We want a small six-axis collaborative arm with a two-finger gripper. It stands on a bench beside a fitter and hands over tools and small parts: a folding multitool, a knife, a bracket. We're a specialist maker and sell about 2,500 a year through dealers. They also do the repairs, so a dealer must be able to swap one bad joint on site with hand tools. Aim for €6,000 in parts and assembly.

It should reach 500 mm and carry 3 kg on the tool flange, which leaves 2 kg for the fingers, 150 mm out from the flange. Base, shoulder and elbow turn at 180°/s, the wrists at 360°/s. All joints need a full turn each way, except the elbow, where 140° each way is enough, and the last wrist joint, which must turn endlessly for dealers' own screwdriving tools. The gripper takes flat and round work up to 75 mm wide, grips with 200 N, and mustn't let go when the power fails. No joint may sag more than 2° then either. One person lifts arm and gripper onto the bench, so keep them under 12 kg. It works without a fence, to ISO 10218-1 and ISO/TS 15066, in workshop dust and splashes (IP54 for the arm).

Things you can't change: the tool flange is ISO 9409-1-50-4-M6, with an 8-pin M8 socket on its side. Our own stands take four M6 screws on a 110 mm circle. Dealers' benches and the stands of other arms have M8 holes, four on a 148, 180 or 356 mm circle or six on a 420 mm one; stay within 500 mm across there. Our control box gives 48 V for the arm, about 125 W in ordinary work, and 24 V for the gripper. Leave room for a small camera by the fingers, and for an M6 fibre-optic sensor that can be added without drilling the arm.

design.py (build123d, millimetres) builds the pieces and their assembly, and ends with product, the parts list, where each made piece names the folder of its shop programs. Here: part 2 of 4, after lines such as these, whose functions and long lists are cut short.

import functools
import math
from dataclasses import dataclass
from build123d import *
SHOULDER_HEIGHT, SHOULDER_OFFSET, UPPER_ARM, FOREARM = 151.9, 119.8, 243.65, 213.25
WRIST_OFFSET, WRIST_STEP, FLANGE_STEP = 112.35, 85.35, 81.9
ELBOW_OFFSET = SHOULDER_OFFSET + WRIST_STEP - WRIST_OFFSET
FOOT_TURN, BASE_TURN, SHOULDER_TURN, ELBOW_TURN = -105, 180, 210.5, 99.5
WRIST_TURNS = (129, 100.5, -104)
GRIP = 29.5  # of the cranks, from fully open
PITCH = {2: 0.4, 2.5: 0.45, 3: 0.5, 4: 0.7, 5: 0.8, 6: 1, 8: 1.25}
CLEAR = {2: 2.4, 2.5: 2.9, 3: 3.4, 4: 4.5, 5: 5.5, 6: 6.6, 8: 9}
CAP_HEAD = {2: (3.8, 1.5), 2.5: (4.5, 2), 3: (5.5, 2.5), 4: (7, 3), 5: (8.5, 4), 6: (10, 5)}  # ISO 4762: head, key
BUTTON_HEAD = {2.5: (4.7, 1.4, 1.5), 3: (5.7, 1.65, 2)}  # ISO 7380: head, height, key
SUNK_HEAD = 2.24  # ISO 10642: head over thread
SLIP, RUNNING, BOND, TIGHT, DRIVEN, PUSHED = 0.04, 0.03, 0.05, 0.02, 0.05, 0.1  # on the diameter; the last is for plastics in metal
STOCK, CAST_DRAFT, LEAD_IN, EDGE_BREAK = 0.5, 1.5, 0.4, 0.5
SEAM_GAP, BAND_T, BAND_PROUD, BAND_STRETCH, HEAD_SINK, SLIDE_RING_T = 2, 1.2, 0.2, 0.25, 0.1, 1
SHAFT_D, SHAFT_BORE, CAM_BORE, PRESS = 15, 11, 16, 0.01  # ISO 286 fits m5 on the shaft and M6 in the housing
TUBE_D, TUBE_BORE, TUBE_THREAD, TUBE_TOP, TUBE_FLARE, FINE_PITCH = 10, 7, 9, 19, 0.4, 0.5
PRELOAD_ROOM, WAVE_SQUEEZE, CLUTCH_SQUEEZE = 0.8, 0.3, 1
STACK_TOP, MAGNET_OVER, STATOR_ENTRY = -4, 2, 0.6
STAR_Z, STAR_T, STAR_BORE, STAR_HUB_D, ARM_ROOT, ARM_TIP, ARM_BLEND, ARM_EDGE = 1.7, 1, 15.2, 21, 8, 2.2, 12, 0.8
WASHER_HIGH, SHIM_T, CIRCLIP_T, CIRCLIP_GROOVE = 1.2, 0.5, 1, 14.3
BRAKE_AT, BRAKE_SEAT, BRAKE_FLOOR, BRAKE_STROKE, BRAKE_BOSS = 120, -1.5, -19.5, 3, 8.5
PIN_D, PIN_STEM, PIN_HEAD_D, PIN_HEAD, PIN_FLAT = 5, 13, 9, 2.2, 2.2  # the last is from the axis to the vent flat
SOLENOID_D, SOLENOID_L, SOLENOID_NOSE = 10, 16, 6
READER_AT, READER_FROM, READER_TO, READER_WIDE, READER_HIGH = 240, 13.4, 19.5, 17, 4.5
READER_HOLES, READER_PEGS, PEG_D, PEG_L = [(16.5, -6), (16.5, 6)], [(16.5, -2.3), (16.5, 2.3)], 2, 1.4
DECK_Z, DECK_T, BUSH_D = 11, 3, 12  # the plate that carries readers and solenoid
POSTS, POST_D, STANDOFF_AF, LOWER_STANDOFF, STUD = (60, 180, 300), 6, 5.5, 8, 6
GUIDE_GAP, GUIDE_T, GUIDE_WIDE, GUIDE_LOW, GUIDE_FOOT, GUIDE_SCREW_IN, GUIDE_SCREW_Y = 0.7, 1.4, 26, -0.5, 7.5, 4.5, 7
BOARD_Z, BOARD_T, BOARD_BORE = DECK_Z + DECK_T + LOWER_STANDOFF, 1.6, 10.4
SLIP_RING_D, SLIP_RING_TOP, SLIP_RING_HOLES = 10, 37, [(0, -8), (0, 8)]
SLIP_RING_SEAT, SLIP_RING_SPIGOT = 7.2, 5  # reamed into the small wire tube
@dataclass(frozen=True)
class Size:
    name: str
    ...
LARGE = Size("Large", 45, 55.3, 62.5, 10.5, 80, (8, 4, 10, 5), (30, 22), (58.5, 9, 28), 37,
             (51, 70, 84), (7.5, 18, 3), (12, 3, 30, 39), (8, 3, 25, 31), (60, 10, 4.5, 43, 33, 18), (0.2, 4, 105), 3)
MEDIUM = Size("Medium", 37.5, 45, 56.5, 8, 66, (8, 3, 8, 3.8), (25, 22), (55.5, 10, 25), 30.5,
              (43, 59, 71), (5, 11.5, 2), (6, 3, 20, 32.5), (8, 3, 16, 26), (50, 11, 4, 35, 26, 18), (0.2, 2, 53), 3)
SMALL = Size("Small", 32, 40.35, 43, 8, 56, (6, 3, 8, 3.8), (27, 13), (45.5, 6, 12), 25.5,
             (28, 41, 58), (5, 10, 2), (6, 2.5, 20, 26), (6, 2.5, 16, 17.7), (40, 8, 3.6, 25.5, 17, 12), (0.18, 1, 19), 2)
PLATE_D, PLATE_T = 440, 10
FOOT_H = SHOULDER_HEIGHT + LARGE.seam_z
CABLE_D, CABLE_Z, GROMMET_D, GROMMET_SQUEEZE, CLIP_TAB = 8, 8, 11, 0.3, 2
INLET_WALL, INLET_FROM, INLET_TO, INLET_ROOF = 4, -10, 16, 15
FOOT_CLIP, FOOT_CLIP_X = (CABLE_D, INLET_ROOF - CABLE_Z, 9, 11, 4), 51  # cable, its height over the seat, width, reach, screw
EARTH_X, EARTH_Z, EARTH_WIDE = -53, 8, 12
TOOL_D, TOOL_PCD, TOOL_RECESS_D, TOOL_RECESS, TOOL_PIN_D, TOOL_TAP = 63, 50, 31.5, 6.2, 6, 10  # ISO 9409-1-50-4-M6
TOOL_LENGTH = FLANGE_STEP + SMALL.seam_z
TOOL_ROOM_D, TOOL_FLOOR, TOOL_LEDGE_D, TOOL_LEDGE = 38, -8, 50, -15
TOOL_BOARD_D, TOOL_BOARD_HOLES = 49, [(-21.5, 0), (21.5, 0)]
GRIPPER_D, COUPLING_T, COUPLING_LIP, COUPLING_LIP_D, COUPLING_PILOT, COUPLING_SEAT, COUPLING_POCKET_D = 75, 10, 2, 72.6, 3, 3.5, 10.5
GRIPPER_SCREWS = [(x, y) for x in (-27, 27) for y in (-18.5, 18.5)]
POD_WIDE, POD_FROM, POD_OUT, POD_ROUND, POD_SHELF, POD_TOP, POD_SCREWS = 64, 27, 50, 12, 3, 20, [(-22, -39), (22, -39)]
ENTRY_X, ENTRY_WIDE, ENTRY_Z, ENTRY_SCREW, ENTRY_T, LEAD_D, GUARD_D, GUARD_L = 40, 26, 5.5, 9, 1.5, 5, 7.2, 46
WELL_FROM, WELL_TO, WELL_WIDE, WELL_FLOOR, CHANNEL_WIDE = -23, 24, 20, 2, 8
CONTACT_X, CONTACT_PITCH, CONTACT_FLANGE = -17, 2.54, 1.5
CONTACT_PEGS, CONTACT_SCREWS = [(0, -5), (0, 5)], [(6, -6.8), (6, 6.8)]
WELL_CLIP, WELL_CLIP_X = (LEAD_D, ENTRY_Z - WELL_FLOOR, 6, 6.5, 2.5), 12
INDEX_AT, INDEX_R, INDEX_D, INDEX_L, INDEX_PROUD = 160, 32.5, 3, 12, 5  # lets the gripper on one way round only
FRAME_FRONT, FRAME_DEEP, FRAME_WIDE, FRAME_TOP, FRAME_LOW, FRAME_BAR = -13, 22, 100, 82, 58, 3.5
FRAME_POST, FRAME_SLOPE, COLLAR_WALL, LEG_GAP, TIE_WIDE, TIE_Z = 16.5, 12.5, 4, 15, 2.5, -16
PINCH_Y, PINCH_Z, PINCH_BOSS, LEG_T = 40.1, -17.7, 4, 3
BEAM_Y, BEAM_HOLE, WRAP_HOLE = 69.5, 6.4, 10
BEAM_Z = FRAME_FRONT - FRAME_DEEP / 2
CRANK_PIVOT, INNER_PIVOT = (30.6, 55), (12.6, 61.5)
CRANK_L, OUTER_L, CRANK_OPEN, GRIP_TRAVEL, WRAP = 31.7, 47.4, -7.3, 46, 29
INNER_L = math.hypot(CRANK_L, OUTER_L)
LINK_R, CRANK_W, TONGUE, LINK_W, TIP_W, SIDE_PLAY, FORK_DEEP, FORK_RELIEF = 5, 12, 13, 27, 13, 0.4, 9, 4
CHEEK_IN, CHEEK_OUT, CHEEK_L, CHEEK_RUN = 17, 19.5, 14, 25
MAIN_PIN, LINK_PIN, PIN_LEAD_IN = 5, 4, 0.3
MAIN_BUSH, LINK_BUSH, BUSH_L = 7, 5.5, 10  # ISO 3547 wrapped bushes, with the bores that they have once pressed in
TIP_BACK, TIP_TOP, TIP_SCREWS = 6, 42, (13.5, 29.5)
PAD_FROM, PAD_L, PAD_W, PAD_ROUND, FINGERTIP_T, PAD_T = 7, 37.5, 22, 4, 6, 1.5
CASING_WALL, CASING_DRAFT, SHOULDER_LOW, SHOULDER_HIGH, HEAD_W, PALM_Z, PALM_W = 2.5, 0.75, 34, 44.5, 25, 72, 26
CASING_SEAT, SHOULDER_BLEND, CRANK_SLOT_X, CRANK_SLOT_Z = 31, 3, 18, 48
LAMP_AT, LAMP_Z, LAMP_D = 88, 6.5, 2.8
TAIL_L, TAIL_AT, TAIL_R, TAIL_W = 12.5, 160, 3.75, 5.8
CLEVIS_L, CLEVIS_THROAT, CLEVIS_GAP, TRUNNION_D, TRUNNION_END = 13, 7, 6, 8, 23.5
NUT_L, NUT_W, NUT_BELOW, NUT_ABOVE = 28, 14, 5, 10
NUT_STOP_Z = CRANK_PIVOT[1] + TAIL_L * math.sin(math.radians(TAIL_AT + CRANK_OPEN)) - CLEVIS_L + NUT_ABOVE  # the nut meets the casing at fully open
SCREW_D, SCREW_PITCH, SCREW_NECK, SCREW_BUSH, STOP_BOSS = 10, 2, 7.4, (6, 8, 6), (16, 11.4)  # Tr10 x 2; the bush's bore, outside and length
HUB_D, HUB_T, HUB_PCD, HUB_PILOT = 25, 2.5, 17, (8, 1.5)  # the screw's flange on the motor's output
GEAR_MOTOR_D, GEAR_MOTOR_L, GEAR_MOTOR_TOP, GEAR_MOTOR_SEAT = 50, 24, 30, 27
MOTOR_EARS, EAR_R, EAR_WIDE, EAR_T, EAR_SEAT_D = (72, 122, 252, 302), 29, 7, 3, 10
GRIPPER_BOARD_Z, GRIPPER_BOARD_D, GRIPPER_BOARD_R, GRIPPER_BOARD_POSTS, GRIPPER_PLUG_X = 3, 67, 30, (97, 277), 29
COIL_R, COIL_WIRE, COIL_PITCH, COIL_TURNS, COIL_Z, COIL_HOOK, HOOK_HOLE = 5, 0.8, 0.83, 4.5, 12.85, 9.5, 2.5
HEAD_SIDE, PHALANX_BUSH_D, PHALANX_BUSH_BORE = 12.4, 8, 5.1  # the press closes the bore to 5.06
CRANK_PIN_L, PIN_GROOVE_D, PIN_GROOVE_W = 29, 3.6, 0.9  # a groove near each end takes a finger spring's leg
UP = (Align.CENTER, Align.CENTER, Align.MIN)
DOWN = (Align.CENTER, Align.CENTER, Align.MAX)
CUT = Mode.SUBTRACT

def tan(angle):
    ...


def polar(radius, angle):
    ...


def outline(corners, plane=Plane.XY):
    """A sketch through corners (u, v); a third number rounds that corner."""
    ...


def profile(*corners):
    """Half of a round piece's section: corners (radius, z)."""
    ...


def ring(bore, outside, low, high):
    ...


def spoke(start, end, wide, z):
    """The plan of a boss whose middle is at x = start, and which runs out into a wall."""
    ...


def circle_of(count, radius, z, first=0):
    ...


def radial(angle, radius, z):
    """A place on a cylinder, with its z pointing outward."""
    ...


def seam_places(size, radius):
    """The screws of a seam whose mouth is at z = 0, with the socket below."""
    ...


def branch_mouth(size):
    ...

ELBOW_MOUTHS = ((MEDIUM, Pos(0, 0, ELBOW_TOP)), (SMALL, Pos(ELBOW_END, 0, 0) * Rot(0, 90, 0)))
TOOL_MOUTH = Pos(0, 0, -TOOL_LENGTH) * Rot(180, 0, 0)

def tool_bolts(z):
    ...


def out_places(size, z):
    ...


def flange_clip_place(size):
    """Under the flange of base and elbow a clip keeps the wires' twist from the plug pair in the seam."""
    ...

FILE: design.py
def make_stator(size):
    across, stack, _, gap, _, slots = size.motor
    with BuildPart() as stator:
        revolve(ring(gap, across, size.stack_z, STACK_TOP), Axis.Z)
        with Locations(*circle_of(slots, gap / 2, size.stack_z)):
            Box(8, 1.2, stack, align=UP, mode=CUT)
    return stator.part


def make_windings(size):
    tall, inner, outer = size.motor[2], size.motor[3] / 2 + 1.3, size.stator_r - 2
    with BuildPart() as windings:
        for face, way in ((size.stack_z, -1), (STACK_TOP, 1)):
            revolve(profile((inner, face), (outer, face), (outer, face + way * tall, 1.2), (inner, face + way * tall, 1.2)), Axis.Z)
        with Locations(*circle_of(size.motor[5], inner + 1.5, size.stack_z)):
            Box(2.4, 1.2, size.motor[1], align=UP)
    return windings.part


def make_rotor(size):
    _, stack, _, gap, bore, slots = size.motor
    with BuildPart() as rotor:
        revolve(ring(bore, gap - 1, size.stack_z - MAGNET_OVER, STACK_TOP + MAGNET_OVER), Axis.Z)
        with Locations(*circle_of(slots + 2, gap / 2, size.stack_z - MAGNET_OVER)):
            Box(4, 0.5, stack + 2 * MAGNET_OVER, align=UP, mode=CUT)  # between the magnets
    return rotor.part


def make_ring(bore, outside, wide):
    """A bearing's ring, an encoder's ring or a bush."""
    with BuildPart() as plain:
        revolve(ring(bore, outside, 0, wide), Axis.Z)
    return plain.part


def make_wave_washer(bore, outside, sheet, turns, waves, room):
    stack = turns * (sheet + RUNNING) - RUNNING
    middle, wave = (room - stack) / 2, (room + WAVE_SQUEEZE - stack) / 2
    rims = [Edge.make_spline([(*polar(across / 2, a), middle + wave * math.cos(math.radians(waves * a))) for a in range(0, 360, 10)], periodic=True) for across in (bore, outside)]
    with BuildPart() as washer:
        for turn in range(turns):
            extrude(Pos(0, 0, turn * (sheet + RUNNING)) * Face.make_surface_from_curves(*rims), amount=sheet, dir=(0, 0, 1))
        if turns > 1:
            with Locations((*polar((bore + outside) / 4, 90 / waves), room / 2)):
                Cylinder(1, stack - sheet)
    return washer.part


def make_circlip():
    with BuildPart() as clip:
        with BuildSketch():
            with Locations((0, 0.4)):
                Circle(CIRCLIP_GROOVE / 2 + 1.8)
            with Locations((-3.3, -8.3), (3.3, -8.3)):
                Circle(1.8)
                Circle(0.85, mode=CUT)
            Circle(CIRCLIP_GROOVE / 2, mode=CUT)
            Rectangle(3.3, SHAFT_D, align=(Align.CENTER, Align.MAX), mode=CUT)
        extrude(amount=CIRCLIP_T)
    return clip.part


def make_solenoid():
    with BuildPart() as solenoid:
        Cylinder(SOLENOID_D / 2, SOLENOID_L, align=UP)
        Cylinder(SOLENOID_NOSE / 2, DECK_T, align=DOWN)
        Hole(1.05)
    return solenoid.part


def make_solenoid_plunger():
    """Switched on: the rod holds the brake pin down, the release button rests on the coil."""
    tip = BRAKE_SEAT + PIN_HEAD - DECK_Z - DECK_T
    with BuildPart() as plunger:
        with Locations((0, 0, SOLENOID_L)):
            Cylinder(1, SOLENOID_L - tip, align=DOWN)
            Cylinder(1.8, 1.5, align=UP)
        with Locations((0, 0, -DECK_T - BRAKE_STROKE)):
            Cylinder(2, 0.6, align=DOWN)
    return plunger.part


def make_reader(hole, peg_z):
    with BuildPart() as reader:
        with BuildSketch():
            with Locations((READER_TO, 0)):
                RectangleRounded(8, READER_WIDE, 1, align=(Align.MAX, Align.CENTER))
            Circle(READER_FROM, mode=CUT)
            with Locations(*READER_HOLES):
                Circle(hole / 2, mode=CUT)
        extrude(amount=READER_HIGH)
        with Locations(*[(x, y, peg_z) for x, y in READER_PEGS]):
            Cylinder(PEG_D / 2, PEG_L, align=UP)
    return reader.part


def make_slip_ring_case():
    with BuildPart() as case:
        with BuildSketch(Plane.XY.offset(BOARD_Z)):
            SlotOverall(21, SLIP_RING_D + 1, rotation=90)
            with Locations(*SLIP_RING_HOLES):
                Circle(1, mode=CUT)
        extrude(amount=-2.5)
        with Locations((0, 0, BOARD_Z)):
            Cylinder(SLIP_RING_D / 2, SLIP_RING_TOP - BOARD_Z, align=UP)
            Cylinder(2.55, 24, mode=CUT)
    return case.part


def make_slip_ring_rotor():
    with BuildPart() as rotor:
        with Locations((0, 0, TUBE_TOP)):
            Cylinder((SLIP_RING_SEAT + PUSHED) / 2, SLIP_RING_SPIGOT, align=DOWN)
            Cylinder(2.5, 14.5, align=UP)
    return rotor.part


def make_tool_board():
    with BuildPart() as board:
        Cylinder(TOOL_BOARD_D / 2, BOARD_T, align=UP)
        with Locations(*TOOL_BOARD_HOLES):
            Hole(1.35)
    return board.part


def make_tool_socket():
    with BuildPart() as socket:
        with BuildSketch():
            RegularPolygon(5, 6, major_radius=False)
        extrude(amount=2.5)
        with Locations((0, 0, -6)):
            Cylinder(4, 15, align=UP)
        with Locations((0, 0, 4)):
            Cylinder(3, 5, align=UP, mode=CUT)
            with Locations((0, 0), *[polar(1.9, k * 360 / 7) for k in range(7)]):
                Cylinder(0.3, 4, align=UP)
    return socket.part


def make_socket_cap():
    with BuildPart() as cap:
        Cylinder(5, 7, align=UP)
        chamfer(cap.edges().sort_by(Axis.Z)[-1], 0.6)
        Cylinder(4, 5.5, align=UP, mode=CUT)
        with Locations(*circle_of(20, 5.1, 1.5)):
            Cylinder(0.4, 6, align=UP, mode=CUT)
    return cap.part


def make_grommet(bore, hole, wall, lip):
    """For a wall that lies under z = 0, with a lip on each side of it."""
    neck, rim = hole / 2 + GROMMET_SQUEEZE, hole / 2 + lip
    with BuildPart() as grommet:
        revolve(profile((bore / 2, -wall - lip), (rim, -wall - lip, 0.5), (rim, -wall), (neck, -wall), (neck, 0), (rim, 0), (rim, lip, 0.5), (bore / 2, lip)), Axis.Z)
    return grommet.part


def make_cable_clip(cable, high, wide, reach, screw):
    """A P-clip on z = 0 that squeezes a cable along x; its screw stands at y = -reach."""
    with BuildPart() as clip:
        with BuildSketch(Plane.YZ):
            Rectangle(reach + screw, CLIP_TAB, align=(Align.MAX, Align.MIN))
            with Locations((0, high)):
                Circle(high)
                Circle((cable - GROMMET_SQUEEZE) / 2, mode=CUT)
        extrude(amount=wide / 2, both=True)
        with Locations((0, -reach)):
            Hole(CLEAR[screw] / 2)
    return clip.part


# ---------------------------------------------------------------- standard parts
def keyed(section, key, top, deep):
    with BuildPart() as screw:
        revolve(section, Axis.Z)
        with BuildSketch(Plane.XY.offset(top)):
            RegularPolygon(key / 2, 6, major_radius=False)
        extrude(amount=-deep, mode=CUT)
    return screw.part


def make_cap_screw(d, length):
    head, key = CAP_HEAD[d]
    return keyed(profile((0, -length), (d / 2, -length), (d / 2, 0), (head / 2, 0), (head / 2, d), (0, d)), key, d, 0.55 * d)


def make_button_screw(d, length):
    head, high, key = BUTTON_HEAD[d]
    return keyed(profile((0, -length), (d / 2, -length), (d / 2, 0), (head / 2, 0), (head / 2, 0.3), (0.4 * head, 0.7 * high), (0.7 * key, high), (0, high)), key, high, 0.7 * high)


def make_sunk_screw(d, length):
    head = SUNK_HEAD * d
    return keyed(profile((0, -length), (d / 2, -length), (d / 2, (d - head) / 2), (head / 2, 0), (0, 0)), (d + 1) / 2, 0, 0.4 * d)


def make_nut(d, flats, high):
    with BuildPart() as nut:
        with BuildSketch():
            RegularPolygon(flats / 2, 6, major_radius=False)
            Circle(d / 2, mode=CUT)
        extrude(amount=high)
    return nut.part


def make_dowel(d, length):
    with BuildPart() as dowel:
        Cylinder(d / 2, length, align=UP)
        chamfer(dowel.edges().filter_by(GeomType.CIRCLE), d / 12)
    return dowel.part


def make_standoff(length):
    with BuildPart() as standoff:
        with BuildSketch():
            RegularPolygon(STANDOFF_AF / 2, 6, major_radius=False, rotation=30)
        extrude(amount=length)
        Cylinder(1.5, STUD, align=DOWN)
        with Locations((0, 0, length)):
            Cylinder(1.5, STUD, align=DOWN, mode=CUT)
    return standoff.part


# ---------------------------------------------------------------- coupling, camera, sensor frame
def pod_outline(start):
    return outline([(-POD_WIDE / 2, -start), (-POD_WIDE / 2, -POD_OUT + 4, POD_ROUND), (0, -POD_OUT - 1, 60),
                    (POD_WIDE / 2, -POD_OUT + 4, POD_ROUND), (POD_WIDE / 2, -start)])


def coupling_outline():
    with BuildSketch(mode=Mode.PRIVATE) as plan:
        Circle(GRIPPER_D / 2)
        add(pod_outline(0))
        RectangleRounded(ENTRY_X, ENTRY_WIDE, 1, align=(Align.MIN, Align.CENTER))
        fillet([v for v in plan.vertices() if abs(math.hypot(v.X, v.Y) - GRIPPER_D / 2) < 0.01], 3.5)
    return plan.sketch


def well_outline():
    """Room for the contact block and the wires, with a channel to the camera"""
    w, c, end = WELL_WIDE / 2, CHANNEL_WIDE / 2, -GRIPPER_D / 2 - 5
    return outline([(WELL_FROM, w, 3.5), (WELL_FROM, -w, 3.5), (-c, -w, 1), (-c, end, 3.5), (c, end, 3.5), (c, -w, 1), (WELL_TO, -w, 3.5), (WELL_TO, w, 3.5)])


def shelf_outline():
    """Where the coupling is cut down for the camera head."""
    with BuildSketch(mode=Mode.PRIVATE) as shelf:
        with Locations((0, -POD_FROM)):
            Rectangle(GRIPPER_D + 20, POD_OUT, align=(Align.CENTER, Align.MAX))
        Circle(GRIPPER_D / 2, mode=CUT)
        fillet(vertices().sort_by_distance((0, 0, 0))[:2], 3.2)
    return shelf.sketch


def entry_places(x):
    return [Pos(x, y, ENTRY_Z) * Rot(0, 90, 0) for y in (-ENTRY_SCREW, ENTRY_SCREW)]


def contact_places(holes, z):
    return [Pos(CONTACT_X + x, y, z) for x, y in holes]


def make_coupling():
    top = COUPLING_T + COUPLING_LIP
    with BuildPart() as coupling:
        extrude(coupling_outline(), top)
        Cylinder((TOOL_RECESS_D - SLIP) / 2, COUPLING_PILOT, align=DOWN)
        extrude(Pos(0, 0, POD_SHELF) * shelf_outline(), top, dir=(0, 0, 1), mode=CUT)
        with Locations((0, 0, COUPLING_T)):
            Cylinder(COUPLING_LIP_D / 2, COUPLING_LIP, align=UP, mode=CUT)
        extrude(Pos(0, 0, WELL_FLOOR) * well_outline(), top, dir=(0, 0, 1), mode=CUT)
        with Locations(*tool_bolts(COUPLING_SEAT)):
            Cylinder(COUPLING_POCKET_D / 2, top, align=UP, mode=CUT)
            Hole(CLEAR[6] / 2)
        with Locations((0, TOOL_PCD / 2)):
            Hole((TOOL_PIN_D - TIGHT) / 2)
        with Locations(*GRIPPER_SCREWS):
            Hole(2.5)
        with Locations(*POD_SCREWS):
            Hole(CLEAR[3] / 2)
        with Locations((*polar(INDEX_R, INDEX_AT), COUPLING_T)):
            Cylinder((INDEX_D - TIGHT) / 2, INDEX_L - INDEX_PROUD, align=DOWN, mode=CUT)
        with Locations(*contact_places(CONTACT_PEGS, 0)):
            Hole((PEG_D + TIGHT) / 2)
        with Locations(*contact_places(CONTACT_SCREWS, 0)):
            Hole(1)
        with Locations((WELL_CLIP_X, WELL_CLIP[3])):
            Hole(WELL_CLIP[4] / 2)
        with Locations(radial(0, ENTRY_X, ENTRY_Z)):
            Cylinder(LEAD_D / 2 + 0.25, ENTRY_X - WELL_TO + 1, align=DOWN, mode=CUT)
        with Locations(*entry_places(ENTRY_X)):
            Cylinder(1.25, 6, align=DOWN, mode=CUT)
    return coupling.part


CAMERA_EYES = [Pos(x, y, POD_TOP - 2) for x, y in ((0, -43.8), (-20, -39.5), (20, -39.5))]


def make_camera_head():
    with BuildPart() as head:
        with BuildSketch(Plane.XY.offset(POD_SHELF)):
            add(pod_outline(POD_FROM + 0.2))
            Circle(GRIPPER_D / 2 + 0.2, mode=CUT)
            fillet(vertices().sort_by_distance((0, 0, 0))[:2], 3.2)
        extrude(amount=POD_TOP - POD_SHELF)
        chamfer(head.edges().group_by(Axis.Z)[-1], 1)
        with Locations(*CAMERA_EYES):
            Cylinder(4.5, 2, align=UP, mode=CUT)
        with Locations(*[(x, y, POD_SHELF) for x, y in POD_SCREWS]):
            Cylinder(1.5, 6, align=UP, mode=CUT)
    return head.part


def make_camera_window():
    with BuildPart() as window:
        revolve(profile((0, 0), (4.5, 0), (4.5, 2.2, 1.5), (0, 2.2)), Axis.Z)
    return window.part


def make_entry_flange():
    with BuildPart() as flange:
        with BuildSketch():
            SlotOverall(ENTRY_WIDE - 1, 10.5, rotation=90)
            Circle(LEAD_D / 2, mode=CUT)
            with Locations((0, -ENTRY_SCREW), (0, ENTRY_SCREW)):
                Circle(CLEAR[2.5] / 2, mode=CUT)
        extrude(amount=ENTRY_T)
    return flange.part


def make_spring_guard():
    ribs = [(GUARD_D / 2 - 0.3 * (k % 2 == 0), k * GUARD_L / 60) for k in range(61)]
    with BuildPart() as guard:
        revolve(profile((LEAD_D / 2 + 0.2, 0), *ribs, (LEAD_D / 2 + 0.2, GUARD_L)), Axis.Z)
    return guard.part


def pinch_place(x):
    return Pos(x, PINCH_Y, PINCH_Z) * Rot(0, 90, 0)


def make_sensor_frame():
    """Front face on z = 0. The collar is slit between the legs, and a screw across them and a cable tie draw it onto the tool flange."""
    half, collar, inner, top = FRAME_WIDE / 2, TOOL_D / 2 + COLLAR_WALL, FRAME_WIDE / 2 - FRAME_BAR, FRAME_TOP - FRAME_BAR
    leg, post = LEG_GAP / 2, FRAME_POST + FRAME_BAR
    under = lambda x: FRAME_LOW - (half - x) * tan(FRAME_SLOPE)
    with BuildPart() as frame:
        with BuildSketch():
            Circle(collar)
            for side in (-1, 1):
                add(outline([(side * x, *more) for x, *more in ((0, FRAME_TOP), (0, 0), (leg + LEG_T, 0), (leg + LEG_T, under(leg + LEG_T), 8), (half, FRAME_LOW), (half, FRAME_TOP))]))
            fillet([v for v in vertices() if abs(abs(v.X) - leg - LEG_T) < 0.01 and v.Y < collar], 5)
            Circle(TOOL_D / 2, mode=CUT)
            throat = [(leg, 0), (leg, under(leg) + 3.2, 10), (FRAME_POST, under(FRAME_POST) + 3.2, 1), (FRAME_POST, top, 1)]
            add(outline([*throat, *[(-x, *more) for x, *more in reversed(throat)]]), mode=CUT)
            for side in (-1, 1):
                add(outline([(side * x, y, 1) for x, y in ((post, under(post) + 3.2), (inner, under(inner) + 3.2), (inner, top), (post, top))]), mode=CUT)
        extrude(amount=-FRAME_DEEP)
        with Locations(Pos(-inner, BEAM_Y, -FRAME_DEEP / 2) * Rot(0, 90, 0)):
            Cylinder(WRAP_HOLE / 2, FRAME_WIDE, align=UP, mode=CUT)
            Cylinder(BEAM_HOLE / 2, FRAME_BAR, align=DOWN, mode=CUT)
        with Locations(pinch_place(leg)):
            Cylinder(4.2, LEG_T + PINCH_BOSS, align=UP)
            Cylinder(CLEAR[2.5] / 2, 3 * LEG_GAP, mode=CUT)
        with BuildSketch(Plane(pinch_place(leg + LEG_T))):
            RegularPolygon(2.6, 6, major_radius=False)
        extrude(amount=2 * PINCH_BOSS, mode=CUT)
        revolve(ring(0.1, 2 * SMALL.r + 1.4, -FRAME_DEEP, SMALL.band + 0.5 - TOOL_LENGTH - FRAME_FRONT), Axis.Z, mode=CUT)
        revolve(ring(2 * collar - 1, 2 * collar + 2, TIE_Z - 0.25, TIE_Z + TIE_WIDE + 0.25), Axis.Z, mode=CUT)
    return frame.part


def make_cable_tie():
    inside = TOOL_D + 2 * COLLAR_WALL - 1
    with BuildPart() as tie:
        revolve(ring(inside, inside + 2.2, 0, TIE_WIDE), Axis.Z)
        with Locations((inside / 2 + 3.1, 0, TIE_WIDE / 2)):
            Box(5, 6, TIE_WIDE + 2)
            Box(12, 1.1, TIE_WIDE, align=(Align.MIN, Align.CENTER, Align.CENTER))
    return tie.part


def make_fibre_head():
    with BuildPart() as head:
        revolve(profile((0, -FRAME_BAR - 5), (3, -FRAME_BAR - 5), (3, 0), (6, 0), (6, 3.5, 0.8), (3.5, 3.5), (3, 5), (0, 5)), Axis.Z)
    return head.part


# ---------------------------------------------------------------- gripper casing and drive
def casing_bolts():
    return [(math.hypot(x, y), math.degrees(math.atan2(y, x))) for x, y in GRIPPER_SCREWS]


def gear_motor_screws(z):
    return [Pos(*polar(EAR_R, angle), z) * Rot(180, 0, 0) for angle in MOTOR_EARS]


def gripper_board_screws(z):
    return [Pos(*polar(GRIPPER_BOARD_R, angle), z) * Rot(180, 0, 0) for angle in GRIPPER_BOARD_POSTS]


def casing_form(radius, lean, flank, brow):
    """A drafted cylinder, cut to half outlines seen across the fingers (flank) and along their pins (brow)."""
    whole = lambda half: [*half, *[(-u, *more) for u, *more in reversed(half)]]
    with BuildPart(mode=Mode.PRIVATE) as form:
        revolve(profile((0, -STOCK), (radius, -STOCK), (radius - 80 * tan(lean), 80), (0, 80)), Axis.Z)
        extrude(outline(whole(flank), Plane.YZ), GRIPPER_D, both=True, mode=Mode.INTERSECT)
        extrude(outline(whole(brow), Plane.XZ), GRIPPER_D, both=True, mode=Mode.INTERSECT)
    return form.part


@functools.cache
def casing_skin():
    r, side = GRIPPER_D / 2, HEAD_W / 2
    flank = [(r + 1, -2), (r + 1, SHOULDER_LOW, 6), (side, SHOULDER_HIGH, 3), (side - 30 * tan(CASING_DRAFT), SHOULDER_HIGH + 30)]
    with BuildPart(mode=Mode.PRIVATE) as skin:
        add(casing_form(r, CASING_DRAFT, flank, [(r + 0.5, -3), (r + 0.5, CRANK_PIVOT[1] + 4, 8), (PALM_W / 2, PALM_Z, 8)]))
        for radius, angle in casing_bolts():
            extrude(Rot(0, 0, angle) * spoke(radius, r + 5, 9.2, CASING_SEAT), 14, taper=-2, mode=CUT)
        brims = skin.edges().filter_by_position(Axis.Z, CASING_SEAT + 1, SHOULDER_HIGH).filter_by(lambda edge: abs(edge.center().Y) > 0.75 * r)
        fillet(brims, SHOULDER_BLEND)
    return skin.part


@functools.cache
def casing_room():
    """The hollow for motor, nut and board, as cast"""
    r, side, roof = GRIPPER_D / 2 - CASING_WALL, HEAD_W / 2 - CASING_WALL, PALM_Z - CASING_WALL
    flank = [(r + 1, -2), (r + 1, SHOULDER_LOW - 1.7), (side + 0.3, SHOULDER_HIGH - 1.8, 2), (NUT_W / 2 + 1.2, SHOULDER_HIGH + 5, 2), (NUT_W / 2 + 0.6, PALM_Z)]
    with BuildPart(mode=Mode.PRIVATE) as room:
        add(casing_form(r, 1, flank, [(r + 0.5, -3), (r + 0.5, CRANK_PIVOT[1] + 2.5, 5), (PALM_W / 2 - 0.6, roof, 5)]))
        for radius, angle in casing_bolts():
            extrude(Rot(0, 0, angle) * spoke(radius, r + 5, 11.4, -1), 46, taper=-1, mode=CUT)
        bosses = [(angle, GRIPPER_BOARD_R, 6, GRIPPER_BOARD_Z + BOARD_T) for angle in GRIPPER_BOARD_POSTS]
        bosses += [(angle, EAR_R, EAR_SEAT_D - 0.4, GEAR_MOTOR_SEAT - STOCK) for angle in MOTOR_EARS]
        bosses += [(angle, INDEX_R, 6, -1) for angle in (INDEX_AT, INDEX_AT + 180)]  # turned round, the casing lands on the index pin with the blank one
        for angle, start, wide, low in bosses:
            extrude(Rot(0, 0, angle) * spoke(start, r + 5, wide, low), PALM_Z - low, taper=-1, mode=CUT)
        with BuildSketch(Plane.XY.offset(NUT_STOP_Z)):
            SlotOverall(*STOP_BOSS)
        extrude(amount=PALM_Z - NUT_STOP_Z, taper=-2, mode=CUT)
        with Locations((0, 0, NUT_STOP_Z)):
            Cone(SCREW_BUSH[1] / 2 - STOCK, SCREW_BUSH[1] / 2 - 2 * STOCK, roof - NUT_STOP_Z, align=UP)
    return room.part


def pivot_mouths():
    """Where each finger's pins go in."""
    return [Rot(0, 0, angle) * Rot(90, 0, 0) * Pos(x, z, HEAD_W / 2 - (z - SHOULDER_HIGH) * tan(CASING_DRAFT)) for x, z in (CRANK_PIVOT, INNER_PIVOT) for angle in (0, 180)]


@functools.cache
def pin_hole(across, deep, lead_in=PIN_LEAD_IN):
    """A hole down from z = 0, with a chamfered mouth."""
    r = across / 2
    with BuildPart(mode=Mode.PRIVATE) as hole:
        revolve(profile((0, -deep), (r, -deep), (r, -lead_in), (r + lead_in + 0.1, 0.1), (0, 0.1)), Axis.Z)
    return hole.part


def crank_slot(z):
    return spoke(CRANK_SLOT_X + CRANK_W / 2, GRIPPER_D / 2 + 8, CRANK_W + SIDE_PLAY, z)


def make_gripper_casing():
    with BuildPart() as casing:
        add(casing_skin())
        add(casing_room(), mode=CUT)
        revolve(profile((0, -1), (GRIPPER_D, -1), (GRIPPER_D, COUPLING_LIP + 0.2), (COUPLING_LIP_D / 2 - 0.05, COUPLING_LIP + 0.2),
                        (COUPLING_LIP_D / 2 - 0.05, 0), (0, 0)), Axis.Z, mode=CUT)
        for angle in (0, 180):
            extrude(Rot(0, 0, angle) * crank_slot(CRANK_SLOT_Z), PALM_Z, mode=CUT)
        with Locations(*GRIPPER_SCREWS):
            Cylinder(CLEAR[5] / 2, CASING_SEAT, align=UP, mode=CUT)
        with Locations(*gripper_board_screws(GRIPPER_BOARD_Z + BOARD_T)):
            Cylinder(1.25, 6, align=DOWN, mode=CUT)
        Cylinder((GEAR_MOTOR_D + SLIP) / 2, GEAR_MOTOR_TOP + STOCK, align=UP, mode=CUT)
        with Locations(*gear_motor_screws(GEAR_MOTOR_SEAT)):
            Cylinder(EAR_SEAT_D / 2, 2 * STOCK, align=UP, mode=CUT)
            Cylinder(1.5, 6, align=DOWN, mode=CUT)
        with Locations((0, 0, NUT_STOP_Z)):
            Cylinder(SCREW_BUSH[1] / 2, SCREW_BUSH[2] + 0.5, align=UP, mode=CUT)
        with Locations(Pos(*polar(INDEX_R, INDEX_AT)) * Rot(180, 0, 0)):
            CounterSinkHole(INDEX_D / 2 + 0.05, INDEX_D / 2 + LEAD_IN, INDEX_PROUD + 1, 90)
        with Locations(radial(LAMP_AT, GRIPPER_D / 2, LAMP_Z)):
            Cylinder(LAMP_D / 2, 2 * CASING_WALL, align=DOWN, mode=CUT)
        for place in pivot_mouths():
            add(place * pin_hole(MAIN_PIN - TIGHT, HEAD_W + 1), mode=CUT)
    return casing.part


def make_status_lens():
    with BuildPart() as lens:
        revolve(profile((0, -3.5), ((LAMP_D + SLIP) / 2, -3.5), ((LAMP_D + SLIP) / 2, 0), (1.7, 0), (1.7, 0.7, 0.5), (0, 0.7)), Axis.Z)
    return lens.part


def make_gear_motor():
    with BuildPart() as motor:
        with Locations((0, 0, GEAR_MOTOR_TOP)):
            Cylinder(GEAR_MOTOR_D / 2, GEAR_MOTOR_L, align=DOWN)
            Cylinder((HUB_D + 1 + SLIP) / 2, 7, align=DOWN, mode=CUT)
        for angle in MOTOR_EARS:
            extrude(Rot(0, 0, angle) * spoke(EAR_R, HUB_D, EAR_WIDE, GEAR_MOTOR_SEAT), -EAR_T)
        with Locations(*gear_motor_screws(0)):
            Hole(CLEAR[3] / 2)
    return motor.part


def hub_screws(z):
    return circle_of(4, HUB_PCD / 2, z)


def make_gear_motor_shaft():
    with BuildPart() as shaft:
        with Locations((0, 0, GEAR_MOTOR_TOP)):
            Cylinder((HUB_D + 1) / 2, 7 - SLIP, align=DOWN)
            Cylinder(HUB_PILOT[0] / 2, HUB_PILOT[1] + 0.5, align=DOWN, mode=CUT)
        with Locations(*hub_screws(GEAR_MOTOR_TOP)):
            Cylinder(1.5, 6, align=DOWN, mode=CUT)
    return shaft.part


SCREW_FROM, SCREW_TO, SCREW_TOP = GEAR_MOTOR_TOP + HUB_T + 1.5 * SCREW_PITCH, math.floor(NUT_STOP_Z), math.floor(NUT_STOP_Z) + SCREW_BUSH[2]


def lead_screw_profile(neck=True):
    """Pilot, flange, the thread's run-out, thread, journal."""
    low, flange, pilot = GEAR_MOTOR_TOP - HUB_PILOT[1], GEAR_MOTOR_TOP + HUB_T, (HUB_PILOT[0] - TIGHT) / 2
    r, journal = SCREW_D / 2, (SCREW_BUSH[0] - SLIP) / 2
    run_out = [(SCREW_NECK / 2, flange), (SCREW_NECK / 2, SCREW_FROM), (r, SCREW_FROM)] if neck else [(r, flange)]
    return profile((0, low), (pilot - 0.3, low), (pilot, low + 0.3), (pilot, GEAR_MOTOR_TOP), (HUB_D / 2, GEAR_MOTOR_TOP), (HUB_D / 2, flange), *run_out,
                   (r, SCREW_TO - 1), (r - 1, SCREW_TO), (journal, SCREW_TO), (journal, SCREW_TOP - LEAD_IN), (journal - LEAD_IN, SCREW_TOP), (0, SCREW_TOP))


def make_lead_screw():
    with BuildPart() as screw:
        revolve(lead_screw_profile(), Axis.Z)
        for place in hub_screws(GEAR_MOTOR_TOP + HUB_T):
            add(place * pin_hole(CLEAR[3], HUB_T, (SUNK_HEAD * 3 - CLEAR[3]) / 2), mode=CUT)
    return screw.part


def make_drive_nut():
    """The trunnions' axis is x."""
    with BuildPart() as nut:
        Cylinder((TRUNNION_D - SLIP) / 2, 2 * TRUNNION_END, rotation=(0, 90, 0))
        chamfer(nut.edges().filter_by(GeomType.CIRCLE), LEAD_IN)
        with Locations((0, 0, -NUT_BELOW)):
            Box(NUT_L, NUT_W, NUT_BELOW + NUT_ABOVE, align=UP)
        Hole(SCREW_D / 2)
    return nut.part


def clevis_outline():
    low = -CLEVIS_L - CRANK_W / 2
    return outline([(-TAIL_R, low, 0.5), (TAIL_R, low, 0.5), (TAIL_R, TAIL_R, TAIL_R - 0.05), (-TAIL_R, TAIL_R, TAIL_R - 0.05)])


def trunnion_mouth():
    return Pos(TAIL_R, -CLEVIS_L) * Rot(0, 90, 0)

def make_clevis():
    """It hangs along -y from the tail's pin on z."""
    with BuildPart() as clevis:
        extrude(clevis_outline(), CRANK_W / 2, both=True)
        Hole(LINK_BUSH / 2)
        Box(3 * TAIL_R, 2 * CLEVIS_THROAT, CLEVIS_GAP, mode=CUT)
        with Locations(trunnion_mouth()):
            Hole(TRUNNION_D / 2)
    return clevis.part


def make_gripper_board():
    with BuildPart() as board:
        with BuildSketch():
            Circle(GRIPPER_BOARD_D / 2)
            for x, y in GRIPPER_SCREWS:
                add(outline([(math.copysign(u, x), math.copysign(v, y), 1.5) for u, v in ((19, 40), (19, 14), (25, 7.3), (40, 7.3))]), mode=CUT)
        extrude(amount=BOARD_T)
        with Locations(*gripper_board_screws(0)):
            Hole(1.35)
    return board.part


def make_contact_block():
    high = COUPLING_T + GRIPPER_BOARD_Z - WELL_FLOOR
    with BuildPart() as block:
        with Locations((3, 0)):
            Box(12, 18, CONTACT_FLANGE, align=UP)
        with Locations(*CONTACT_SCREWS):
            Hole(CLEAR[2] / 2)
        Box(6, 14, high - 2.5, align=UP)
        with GridLocations(CONTACT_PITCH, CONTACT_PITCH, 2, 5):
            Cylinder(0.5, high, align=UP)
        with Locations(*CONTACT_PEGS):
            Cylinder(PEG_D / 2, PEG_L, align=DOWN)
    return block.part


# ---------------------------------------------------------------- fingers: each link lies along x, its first pin on z
def crank_outline():
    r, end = LINK_R, CRANK_L + LINK_R
    return outline([(-r - 0.5, -r, r - 0.1), (end, -r, r), (end, TONGUE, r - 0.1), (CRANK_L - r, TONGUE, 0.5), (CRANK_L - r, r, 3.5), (-r - 0.5, r, r - 0.1)])


TAIL = polar(TAIL_L, TAIL_AT)


def crank_blank():
    """The crank's outline with its tail."""
    with BuildSketch(mode=Mode.PRIVATE) as blank:
        add(crank_outline())
        add(Rot(0, 0, TAIL_AT) * spoke(TAIL_L, 0, 2 * TAIL_R, 0))
        fillet(blank.vertices().sort_by_distance((*polar(TAIL_L / 2, TAIL_AT), 0))[:2], 3.5)
    return blank.sketch


def make_crank():
    with BuildPart() as crank:
        extrude(crank_outline(), CRANK_W / 2, both=True)
        extrude(crank_blank(), TAIL_W / 2, both=True)
        for (x, y), wide, across in (((0, 0), CRANK_W, MAIN_BUSH), ((CRANK_L, 0), CRANK_W, LINK_BUSH), (TAIL, TAIL_W, LINK_PIN - TIGHT)):
            add(Pos(x, y, wide / 2) * pin_hole(across, wide), mode=CUT)
    return crank.part


def fork_corners(floor, way, wide):
    """Middles of the two holes that clear the corners of a fork that opens along way."""
    return [(floor + way * 1.4, side * (wide / 2 - 1.4)) for side in (-1, 1)]


def fork(floor, way, wide):
    with BuildSketch(Plane.XZ, mode=Mode.PRIVATE) as slot:
        with Locations((floor + way * 15, 0)):
            Rectangle(30, wide)
        with Locations(*fork_corners(floor, way, wide)):
            Circle(FORK_RELIEF / 2)
    return slot.sketch


OUTER_FORKS = [(TONGUE, -1, CRANK_W + SIDE_PLAY), (OUTER_L - FORK_DEEP, 1, TIP_W + SIDE_PLAY)]
INNER_FORK = (INNER_L - FORK_DEEP, 1, TIP_W + SIDE_PLAY)


def make_outer_link():
    with BuildPart() as link:
        extrude(spoke(0, OUTER_L, 2 * LINK_R, 0), LINK_W / 2, both=True)
        for slot in OUTER_FORKS:
            extrude(fork(*slot), LINK_R, both=True, mode=CUT)
        for x in (0, OUTER_L):
            add(Pos(x, 0, LINK_W / 2) * pin_hole(LINK_PIN - TIGHT, LINK_W), mode=CUT)
    return link.part


def phalanx_waist():
    return outline([(CHEEK_L - 1, CHEEK_OUT + 2), (CHEEK_RUN, LINK_W / 2, 8), (INNER_L + 15, LINK_W / 2), (INNER_L + 15, CHEEK_OUT + 2)], Plane.XZ)


def phalanx_throat():
    return outline([(-20, -CHEEK_IN), (CHEEK_L, -CHEEK_IN, 2.7), (CHEEK_L, CHEEK_IN, 2.7), (-20, CHEEK_IN)], Plane.XZ)


def make_inner_phalanx():
    with BuildPart() as phalanx:
        extrude(spoke(0, INNER_L, 2 * LINK_R, 0), CHEEK_OUT, both=True)
        for side in (0, 180):
            extrude(Rot(side, 0, 0) * phalanx_waist(), LINK_R, both=True, mode=CUT)
        extrude(phalanx_throat(), LINK_R, both=True, mode=CUT)
        extrude(fork(*INNER_FORK), LINK_R, both=True, mode=CUT)
        Hole(MAIN_BUSH / 2)
        add(Pos(INNER_L, 0, LINK_W / 2) * pin_hole(LINK_PIN - TIGHT, LINK_W), mode=CUT)
        with Locations((COIL_HOOK, 0)):
            Hole(HOOK_HOLE / 2)
    return phalanx.part


def phalanx_bush_profile():
    """Pressed into a cheek from inside; its long collar spaces the phalanx off the casing and carries a spring."""
    bore, seat, collar = PHALANX_BUSH_BORE / 2, (MAIN_BUSH + SLIP) / 2, PHALANX_BUSH_D / 2
    return profile((bore, HEAD_SIDE), (collar, HEAD_SIDE), (collar, CHEEK_IN), (seat, CHEEK_IN), (seat, CHEEK_OUT - PIN_LEAD_IN), (seat - PIN_LEAD_IN, CHEEK_OUT), (bore, CHEEK_OUT))


def make_phalanx_bush():
    with BuildPart() as bush:
        revolve(phalanx_bush_profile(), Axis.Z)
    return bush.part


def make_crank_pin():
    """Hardened to 48 HRC: the fullest grip bends it with 470 MPa at most, against a yield strength of 1300."""
    r, floor, end = MAIN_PIN / 2, PIN_GROOVE_D / 2, CRANK_PIN_L / 2
    with BuildPart() as pin:
        revolve(profile((0, 0), (r, 0), (r, HEAD_SIDE), (floor, HEAD_SIDE), (floor, HEAD_SIDE + PIN_GROOVE_W), (r, HEAD_SIDE + PIN_GROOVE_W),
                        (r, end - PIN_LEAD_IN), (r - PIN_LEAD_IN, end), (0, end)), Axis.Z)
        mirror(about=Plane.XY)
    return pin.part


HEEL = (CRANK_PIVOT[0] - INNER_PIVOT[0], CRANK_PIVOT[1] - INNER_PIVOT[1])


def distal_outline():
    return outline([(0, TIP_TOP, 0.5), (0, PAD_FROM - 2.3, 3.3), (-LINK_R, 2.8, 3.5), (-LINK_R, -3.5, 4), (HEEL[0] + LINK_R, HEEL[1] - 7.1, LINK_R),
                    (HEEL[0] + LINK_R, HEEL[1] + 2.8, 4), (TIP_BACK, PAD_FROM, 3.5), (TIP_BACK, TIP_TOP - 4, 0.5), (2, TIP_TOP, 0.5)])


def tip_screws(x):
    return [Pos(x, y, 0) * Rot(0, 90, 0) for y in TIP_SCREWS]


def make_distal_phalanx():
    with BuildPart() as phalanx:
        extrude(distal_outline(), TIP_W / 2, both=True)
        for x, y in ((0, 0), HEEL):
            add(Pos(x, y, TIP_W / 2) * pin_hole(LINK_BUSH, TIP_W), mode=CUT)
        with Locations(*tip_screws(TIP_BACK)):
            CounterSinkHole(CLEAR[3] / 2, SUNK_HEAD * 1.5, TIP_BACK, 90)
        with Locations(Pos(TIP_BACK, sum(TIP_SCREWS) / 2, 0) * Rot(0, 90, 0)):
            Hole(1, TIP_BACK)  # for a special fingertip's indexing pin
    return phalanx.part


def pad_outline():
    w = PAD_W / 2
    return outline([(-w, PAD_FROM, 1), (w, PAD_FROM, 1), (w, PAD_FROM + PAD_L, PAD_ROUND), (-w, PAD_FROM + PAD_L, PAD_ROUND)])


def make_fingertip():
    with BuildPart() as tip:
        extrude(pad_outline(), FINGERTIP_T)
        with Locations(*[(0, y) for y in TIP_SCREWS]):
            Hole(1.5)
    return tip.part


def make_finger_pad():
    with BuildPart() as pad:
        extrude(pad_outline(), PAD_T)
    return pad.part


CRANK_TURN = CRANK_OPEN + GRIP
INNER_TURN = CRANK_TURN + math.degrees(math.atan2(OUTER_L, CRANK_L))
# A finger has a spring on each side. Its first leg lies in the crank pin's groove; its second hooks into the inner phalanx.
COIL_LEGS = (math.hypot(*HEEL) + 1, math.sqrt(COIL_HOOK**2 - COIL_R**2))
COIL_TURN = math.degrees(math.atan2(HEEL[1], HEEL[0]) + math.asin((COIL_R + (PIN_GROOVE_D + COIL_WIRE) / 2) / math.hypot(*HEEL)))
COIL_SPREAD = INNER_TURN - COIL_TURN + math.degrees((HOOK_HOLE - COIL_WIRE) / 2 / COIL_HOOK - math.asin(COIL_R / COIL_HOOK))
COIL_WOUND = 360 * COIL_TURNS - COIL_SPREAD
COIL_RISE, HOOK_BEND, HOOK_L = COIL_PITCH * COIL_WOUND / 360, 1.6, 1.4


def make_finger_spring():
    with BuildPart() as spring:
        revolve(ring(2 * COIL_R - COIL_WIRE - 0.1, 2 * COIL_R + COIL_WIRE + 0.1, -0.55 * COIL_WIRE, COIL_RISE + 0.55 * COIL_WIRE), Axis.Z)
        with Locations(Pos(0, -COIL_R, 0) * Rot(0, 90, 0)):
            Cylinder(COIL_WIRE / 2, COIL_LEGS[0], align=UP)
        leg = Rot(0, 0, COIL_SPREAD) * Pos(0, COIL_R, COIL_RISE)
        with BuildLine(Plane(leg * Rot(90, 0, 0))):
            FilletPolyline((0, 0), (COIL_LEGS[1], 0), (COIL_LEGS[1], HOOK_BEND + HOOK_L), radius=HOOK_BEND)
        with BuildSketch(Plane(leg * Rot(0, 90, 0))):
            Circle(COIL_WIRE / 2)
        sweep()
    return spring.part


# ---------------------------------------------------------------- the two hand tools that the fingers hold: each along x, flat in z
OPENING = 2 * (INNER_PIVOT[0] + polar(INNER_L, INNER_TURN)[0] - FINGERTIP_T - PAD_T)
KNIFE_T, MULTITOOL_PIVOTS = 13, [(x, y) for x in (0, -88) for y in (0, 16)]
MULTITOOL_T = OPENING - KNIFE_T


def slab(corners, thick, edge=0):
    with BuildPart() as flat:
        extrude(outline(corners), thick / 2, both=True)
        if edge:
            fillet(flat.edges().filter_by(Plane.XY), edge)
    return flat.part


def make_knife_handle(mode):
    """The handle's hard shell, or the soft grip that is moulded into its back."""
    with BuildPart() as handle:
        add(slab([(4, -9, 4), (60, -11, 90), (124, -15, 4), (124, 6.5, 4), (35, 9.5, 90), (4, 4, 4)], KNIFE_T, 3))
        extrude(outline([(12, 16), (15, 1, 3), (110, 1, 3), (116, 16)]), KNIFE_T, both=True, mode=mode)
        with Locations((75, 8.5, 0)), GridLocations(5, 0, 12, 1):
            Box(1.5, 4, KNIFE_T, mode=CUT)
        with BuildSketch():
            with Locations((8.5, -2.5)):
                SlotOverall(7, 3, rotation=90)
        extrude(amount=KNIFE_T, both=True, mode=CUT)
    return handle.part


def make_knife_blade():
    with BuildPart() as blade:
        add(slab([(124, -10), (143, -10), (149, -3.5, 2), (147, 2), (124, 2)], 3))
        add(slab([(130, -8), (184, -8), (190, 1), (130, 1)], 0.5))
    return blade.part


def make_multitool():
    half = MULTITOOL_T / 2
    with BuildPart() as tool:
        for middle, way in ((0, -1), (16, 1)):
            scale = [(8, -7.7, 6), (8, 8, 6), (-12, 8, 8), (-22, 4, 8), (-50, 4, 8), (-60, 8, 8), (-96, 8, 6), (-96, -7.7, 6)]
            with Locations((0, middle, 0.9 - half), (0, middle, half - 0.9)):
                add(slab([(x, way * y, r) for x, y, r in scale], 1.8))
            with Locations(*[(0, middle, z) for z in (-5.5, -2, 1.5, 5)]):
                add(slab([(x, way * y, r) for x, y, r in ((6, -6, 4), (6, 7, 4), (-75, 8.5, 4), (-94, 5, 3), (-94, -6, 4))], 2.4))
        with Locations((-44, 8, 0)):
            Box(90, 10, 5)
        with Locations(*MULTITOOL_PIVOTS):
            Cylinder(4, MULTITOOL_T + 1.6)
            with Locations((0, 0, half + 0.8), (0, 0, -half - 0.8)):
                Cylinder(1.5, 2, mode=CUT)
        with BuildSketch(Plane.XY.offset(1.8 - half)):
            add(outline([(0, -7), (14, -8.5), (66, -8.5, 60), (86, -1), (60, 4.5, 60), (30, 7.5, 5), (0, 6)]))
            with Locations((22, 3.2)):
                SlotOverall(15, 3.6, mode=CUT)
        extrude(amount=2)
    return tool.part


# ---------------------------------------------------------------- where everything stands
@dataclass
class Module:
    name: str
    size: Size
    case: Location  # of the housing
    turned: Location  # of the output
    case_body: str
    out_body: str
    speed: int

    def own(self, piece, count=1):
        """This module's copies of a piece that each size has for itself."""
        before = [m for m in MODULES if m.size is self.size].index(self) * count
        return [f"{self.size.name} {piece}-{before + k + 1}" for k in range(count)]

    def common(self, piece, count=1):
        """This module's copies of a piece that all sizes share."""
        return [f"{piece}-{MODULES.index(self) * count + k + 1}" for k in range(count)]


FOOT = Rot(0, 0, FOOT_TURN) * Pos(0, 0, PLATE_T)
NEXT_WRIST = Pos(0, 0, -WRIST_STEP) * Rot(0, -90, 0)


def carried(name, size, case, turn, *bodies_and_speed):
    return Module(name, size, case, case * Rot(0, 0, turn), *bodies_and_speed)


J1 = carried("base", LARGE, Pos(0, 0, PLATE_T + SHOULDER_HEIGHT) * Rot(0, 0, BASE_TURN), FOOT_TURN - BASE_TURN, "shoulder link", "foot", 180)
J2 = carried("shoulder", LARGE, J1.case * radial(0, SHOULDER_OFFSET, 0) * Rot(0, 0, SHOULDER_TURN), -SHOULDER_TURN, "upper arm", "shoulder link", 180)
J3 = carried("elbow", MEDIUM, J2.case * Pos(UPPER_ARM, 0, 0) * Rot(0, 0, 180), ELBOW_TURN, "upper arm", "forearm", 180)
ELBOW = J3.turned * Pos(0, 0, -ELBOW_OFFSET)
J4 = carried("wrist 1", SMALL, ELBOW * Pos(FOREARM, 0, 0) * Rot(0, 180, 0), WRIST_TURNS[0], "forearm", "first wrist link", 360)
J5 = carried("wrist 2", SMALL, J4.turned * NEXT_WRIST, WRIST_TURNS[1], "first wrist link", "second wrist link", 360)
J6 = carried("wrist 3", SMALL, J5.turned * NEXT_WRIST, WRIST_TURNS[2], "second wrist link", "tool", 360)
MODULES = [J1, J2, J3, J4, J5, J6]
LARGE_MODULES, SMALL_MODULES = MODULES[:2], MODULES[3:]
TOOL = J6.turned * Pos(0, 0, -FLANGE_STEP) * Rot(180, 0, 0)
SEAMS = {LARGE: [FOOT * Pos(0, 0, FOOT_H), J1.case * branch_mouth(LARGE), J2.case * branch_mouth(LARGE)],
         MEDIUM: [J3.case * branch_mouth(MEDIUM), ELBOW * ELBOW_MOUTHS[0][1]],
         SMALL: [ELBOW * ELBOW_MOUTHS[1][1], *[m.case * branch_mouth(SMALL) for m in SMALL_MODULES], TOOL * TOOL_MOUTH]}
TOOL_BOARD = TOOL * Pos(0, 0, TOOL_LEDGE) * Rot(0, 180, 0)
ENTRY = TOOL * radial(0, ENTRY_X, ENTRY_Z)
GUARD_END = ENTRY * Pos(0, 0, ENTRY_T + 2.5 + GUARD_L)
EARTH = FOOT * Pos(EARTH_X, 0, EARTH_Z) * Rot(180, 0, 0)
FIBRE_HEAD = TOOL * Pos(0, BEAM_Y, 0) * radial(0, FRAME_BAR - FRAME_WIDE / 2, BEAM_Z)

GRIPPER = TOOL * Pos(0, 0, COUPLING_T)
SIDES = ("right", "left")
FINGERS = [GRIPPER * Rot(0, 0, angle) * Rot(90, 0, 0) for angle in (0, 180)]
CRANKS = [finger * Pos(*CRANK_PIVOT) * Rot(0, 0, CRANK_TURN) for finger in FINGERS]
OUTER_LINKS = [crank * Pos(CRANK_L, 0) * Rot(0, 0, 90) for crank in CRANKS]
PHALANGES = [finger * Pos(*INNER_PIVOT) * Rot(0, 0, INNER_TURN) for finger in FINGERS]
TIPS = [phalanx * Pos(INNER_L, 0) * Rot(0, 0, -INNER_TURN) for phalanx in PHALANGES]
COIL_SIDES = {"Finger spring": 1, "Mirrored finger spring": -1}
COILS = {side: [finger * Pos(*INNER_PIVOT, side * COIL_Z) * Rot(0, 0, COIL_TURN) for finger in FINGERS] for side in COIL_SIDES.values()}
CLEVISES = [crank * Pos(*TAIL) * Rot(0, 0, -CRANK_TURN) for crank in CRANKS]
NUT_Z = CRANK_PIVOT[1] + polar(TAIL_L, TAIL_AT + CRANK_TURN)[1] - CLEVIS_L
NUT = GRIPPER * Pos(0, 0, NUT_Z)
CLIPS = {"foot": FOOT * Pos(FOOT_CLIP_X, 0, INLET_ROOF) * Rot(180, 0, 0), "well": TOOL * Pos(WELL_CLIP_X, 0, WELL_FLOOR) * Rot(0, 0, 180)}
FLANGE_CLIPS = [m.turned * flange_clip_place(m.size) for m in (J1, J3)]
KNIFE = TOOL * Pos((OPENING - KNIFE_T) / 2, 27.5, 106) * Rot(0, -90, 0) * Rot(0, 0, -27.5)
MULTITOOL = TOOL * Pos((MULTITOOL_T - OPENING) / 2, 33.5, 186) * Rot(0, -90, 0) * Rot(0, 0, 52)


def brake_place(module, z):
    return module.case * Pos(*polar(module.size.brake_r, BRAKE_AT), z)


def star_place(module):
    return module.case * Pos(0, 0, STAR_Z) * Rot(0, 0, BRAKE_AT - 180 / module.size.arms)


def reader_place(module, z):
    return module.case * Rot(0, 0, READER_AT) * Pos(0, 0, z)


def guide_place(module):
    return module.case * Pos(module.size.flat_x + GUIDE_GAP, 0, DECK_Z + DECK_T) * Rot(0, -90, 0)


def seam_screws(size):
    return [mouth * place for mouth in SEAMS[size] for place in seam_places(size, size.r - BAND_T - HEAD_SINK)]


def at(place, *point):
    return [round(v, 3) for v in (place * Pos(*point)).position]


def way(place, *direction):
    return [round(v, 6) for v in (place * Pos(*direction)).position - place.position]


# ---------------------------------------------------------------- pieces
ALLOY, CASTING, BRIGHT, BLACK, GREY, BLUE = "aluminium 6061-T6", "aluminium A380", "aluminium", "#1d1d20 anodised", "#807d79 paint", "#a5cbdd plastic"
# Per size: gear set, its momentary torque and its bearing's tilting moment, motor, rated and peak torque at the joint, and grams of the gear's five parts and the motor's three.
RATINGS = {LARGE: (("size 20", 147, "90 (120 in a sudden stop)"), "60 x 10, bore 33, 0.5 N m", 38, 56, (200, 145, 62, 95, 85), (68, 70, 54)),
           MEDIUM: (("size 17 short", 71, 55), "50 x 11, bore 26, 0.34 N m", 22, 28, (118, 83, 31, 45, 48), (58, 42, 40)),
           SMALL: (("size 11", 25, 25), "40 x 8, bore 17, 0.1 N m", 7, 12, (95, 37, 27, 24, 22), (30, 30, 22))}
# The gear sets are catalogue sizes; their bearings are made to this drawing, slimmer than the catalogue's, to go into the housings
GEAR_PARTS = ("output bearing outer ring", "output bearing inner ring", "flexspline", "circular spline", "wave generator")


def made(name, material, finish, **more):
    return {name: {"folder": name.lower().replace(" ", "_"), "material": material, "finish": finish, **more}}


def bought(name, material, finish, grams, **more):
    return {"bought": name, "material": material, "finish": finish, "grams": grams, **more}


def thread(d, place, start, end, male=False, pitch=None):
    return {"male": male, "d": d, "pitch": pitch or PITCH[d], "from": at(place, 0, 0, start), "to": at(place, 0, 0, end)}


def standoff_piece(length):
    return bought(f"male-female hexagon standoff M3 x {length} + {STUD}, 5.5 across flats, brass", "brass", "nickel", round(0.22 * length, 1),
                  threads=[thread(3, Pos(), 0, -STUD, male=True), thread(3, Pos(), length, length - STUD)])


def size_pieces(size):
    (gear_set, momentary, tilt), motor, _, peak, gear_grams, motor_grams = RATINGS[size]
    gear = f"strain wave reducer, hat type, {gear_set}, 101 to 1, {peak} N m peak, {momentary} N m in an emergency stop, on a special sealed crossed roller bearing {size.gear[2]} across for {tilt} N m of tilt"
    sheet, turns, force = size.clutch
    motor, pieces = f"frameless torque motor {motor}, 48 V", {}
    for piece, material, finish in (("housing", CASTING, GREY), ("cap", "PP", BLUE), ("cap gasket", "foam", "black rubber"),
                                    ("flat ring", "rubber NBR", "black rubber"), ("slide ring", "PTFE", "#b4b2ac plastic"), ("seam seal", "foam", "black rubber"), ("output flange", ALLOY, BRIGHT),
                                    ("wire tube", "stainless steel 303", "stainless steel"), ("motor shaft", "alloy steel 42CrMo4", "steel"),
                                    ("bearing plate", "stainless steel 430", "stainless steel"), ("brake star", "spring steel", "blackened steel"),
                                    ("reader plate", "aluminium 5052-H32", BRIGHT), ("drive board", "FR4", "green")):
        pieces |= made(f"{size.name} {piece}", material, finish)
    units = {part: bought(gear, "steel", "steel", grams) for part, grams in zip(GEAR_PARTS, gear_grams)}
    units["output bearing inner ring"]["threads"] = [thread(size.out_screws[1], place, 0, size.gear_widths[1] / 2) for place in out_places(size, size.bearing_z)]
    units |= {"stator": bought(motor, "laminated silicon steel", "steel", motor_grams[0]), "windings": bought(motor, "copper, potted", "copper", motor_grams[1]),
              "rotor": bought(motor, "steel ring with neodymium magnets", "nickel", motor_grams[2]),
              "wave washer": bought(f"nested wave spring 15 x 22, {turns} x {sheet}, 3 waves, {WASHER_HIGH + CLUTCH_SQUEEZE:g} free, {force} N at {WASHER_HIGH}",
                                    "spring steel", "bright steel", round(1.56 * sheet * turns, 2), flexible=True),
              "seam screw": {"bought": "ISO10642 M{1}x{2}".format(*size.seam)}, "gear screw": {"bought": "ISO4762 M{1}x{2}".format(*size.gear_screws)},
              "output screw": {"bought": "ISO4762 M{1}x{2}".format(*size.out_screws)}}
    return pieces | {f"{size.name} {part}": unit for part, unit in units.items()}


FRONT_BEARING_UNIT = "deep groove ball bearing 6802-2RZ C3, 15 x 24 x 5, sealed"
REAR_BEARING_UNIT = "deep groove ball bearing 6803-2RS C3, 17 x 26 x 5, sealed"
SOLENOID = "tubular push solenoid 6 V, 1.5 W, 10 x 16, stroke 3, 0.5 N at full stroke on a 12 V pulse"
SLIP_RING = "capsule slip ring, 4 ways, 2 A, 10 mm, flange with brass inserts"
GEAR_MOTOR = "flat brushless planetary gear motor 50 x 24, 10 to 1, 24 V, 480 rpm, 0.8 N m, 2.3 N m peak, Hall sensors, crossed roller output bearing for 3 kN of thrust"
CAMERA, ENTRY_UNIT, KNIFE_UNIT = "USB wrist camera head with two lamps, 24 V 2 W", "flanged cable entry with spring guard, 5 mm", "snap-off utility knife 9 mm"
PIECES = {
    **made("Mounting plate", ALLOY, BRIGHT), **made("Foot", ALLOY, BRIGHT), **made("Upper arm tube", ALLOY, BRIGHT), **made("Forearm tube", ALLOY, BRIGHT),
    **made("Elbow", CASTING, GREY), **made("Tool flange", ALLOY, BRIGHT), **made("Tool board", "FR4", "green"),
    **size_pieces(LARGE), **size_pieces(MEDIUM), **size_pieces(SMALL),
    **made("Brake pin", "bolt steel 23MnB4", "steel"), **made("Brake spring", "stainless steel 304", "stainless steel"), **made("Clutch washer", "stainless spring steel 301", "stainless steel"),
    **made("Long wire grommet", "TPU", "black rubber"), **made("Short wire grommet", "TPU", "black rubber"),
    **made("Sensor frame", "PA12", "#f3efe8 plastic"), **made("Coupling", ALLOY, BLACK), **made("Gripper casing", CASTING, "#1d1d20 paint"),
    **made("Gripper board", "FR4", "green"), **made("Lead screw", "alloy steel 42CrMo4", "steel"), **made("Drive nut", "phosphor bronze", "bronze"),
    **made("Clevis", "alloy steel 42CrMo4", "steel"), **made("Crank pin", "stainless steel 420", "stainless steel"), **made("Phalanx bush", "acetal (POM)", "black plastic"),
    **made("Wire guide", "PA6", "black plastic"), **made("Crank", "aluminium 7075-T6", BRIGHT), **made("Outer link", ALLOY, BLACK),
    **made("Inner phalanx", ALLOY, BLACK), **made("Distal phalanx", ALLOY, BLACK), **made("Fingertip", ALLOY, BRIGHT),
    **made("Finger pad", "rubber NBR", "black rubber"), **made("Finger spring", "spring steel", "blackened steel", flexible=True),
    **made("Mirrored finger spring", "spring steel", "blackened steel", flexible=True),
    **{name: {"bought": standard} for name, standard in {
        "Foot pin": "ISO2338 5x16", "Foot bolt": "ISO4762 M6x30", "Earth screw": "ISO4762 M4x8", "Reader screw": "ISO4762 M2x12", "Slip ring screw": "ISO4762 M2x4",
        "Plate pin": "ISO2338 3x8", "Guide screw": "ISO7380 M2.5x4", "Foot clip screw": "ISO4762 M4x10",
        "Tool board screw": "ISO7380 M2.5x6", "Gripper board screw": "ISO7380 M2.5x6", "Camera screw": "ISO7380 M3x8", "Coupling pin": "ISO2338 6x14",
        "Coupling screw": "ISO4762 M6x12", "Index pin": "ISO2338 3x12", "Contact screw": "ISO4762 M2x6", "Well clip screw": "ISO7380 M2.5x6",
        "Gripper motor screw": "ISO4762 M3x8", "Hub screw": "ISO10642 M3x8", "Tail pin": "ISO2338 4x12", "Flange clip screw": "ISO7380 M2.5x6",
        "Phalanx pin": "ISO2338 5x40", "Knuckle pin": "ISO2338 4x28", "Heel pin": "ISO2338 4x28", "Tip pin": "ISO2338 4x28"}.items()},
    **{name: {"bought": standard, "finish": "stainless steel"} for name, standard in {
        "Cap screw": "ISO7380 M3x6", "Frame screw": "ISO4762 M2.5x25", "Frame nut": "ISO4032 M2.5",
        "Cable entry screw": "ISO7380 M2.5x6", "Gripper screw": "ISO4762 M5x40", "Fingertip screw": "ISO10642 M3x10"}.items()},
    "Cable grommet": bought("rubber grommet for an 11 mm hole in a 4 mm wall and 8 mm cable", "rubber", "black rubber", 0.5),
    "Flange clip": bought("rubber-lined P-clip for bundles of 2.4 to 2.8 mm", "PA66", "black plastic", 0.2),
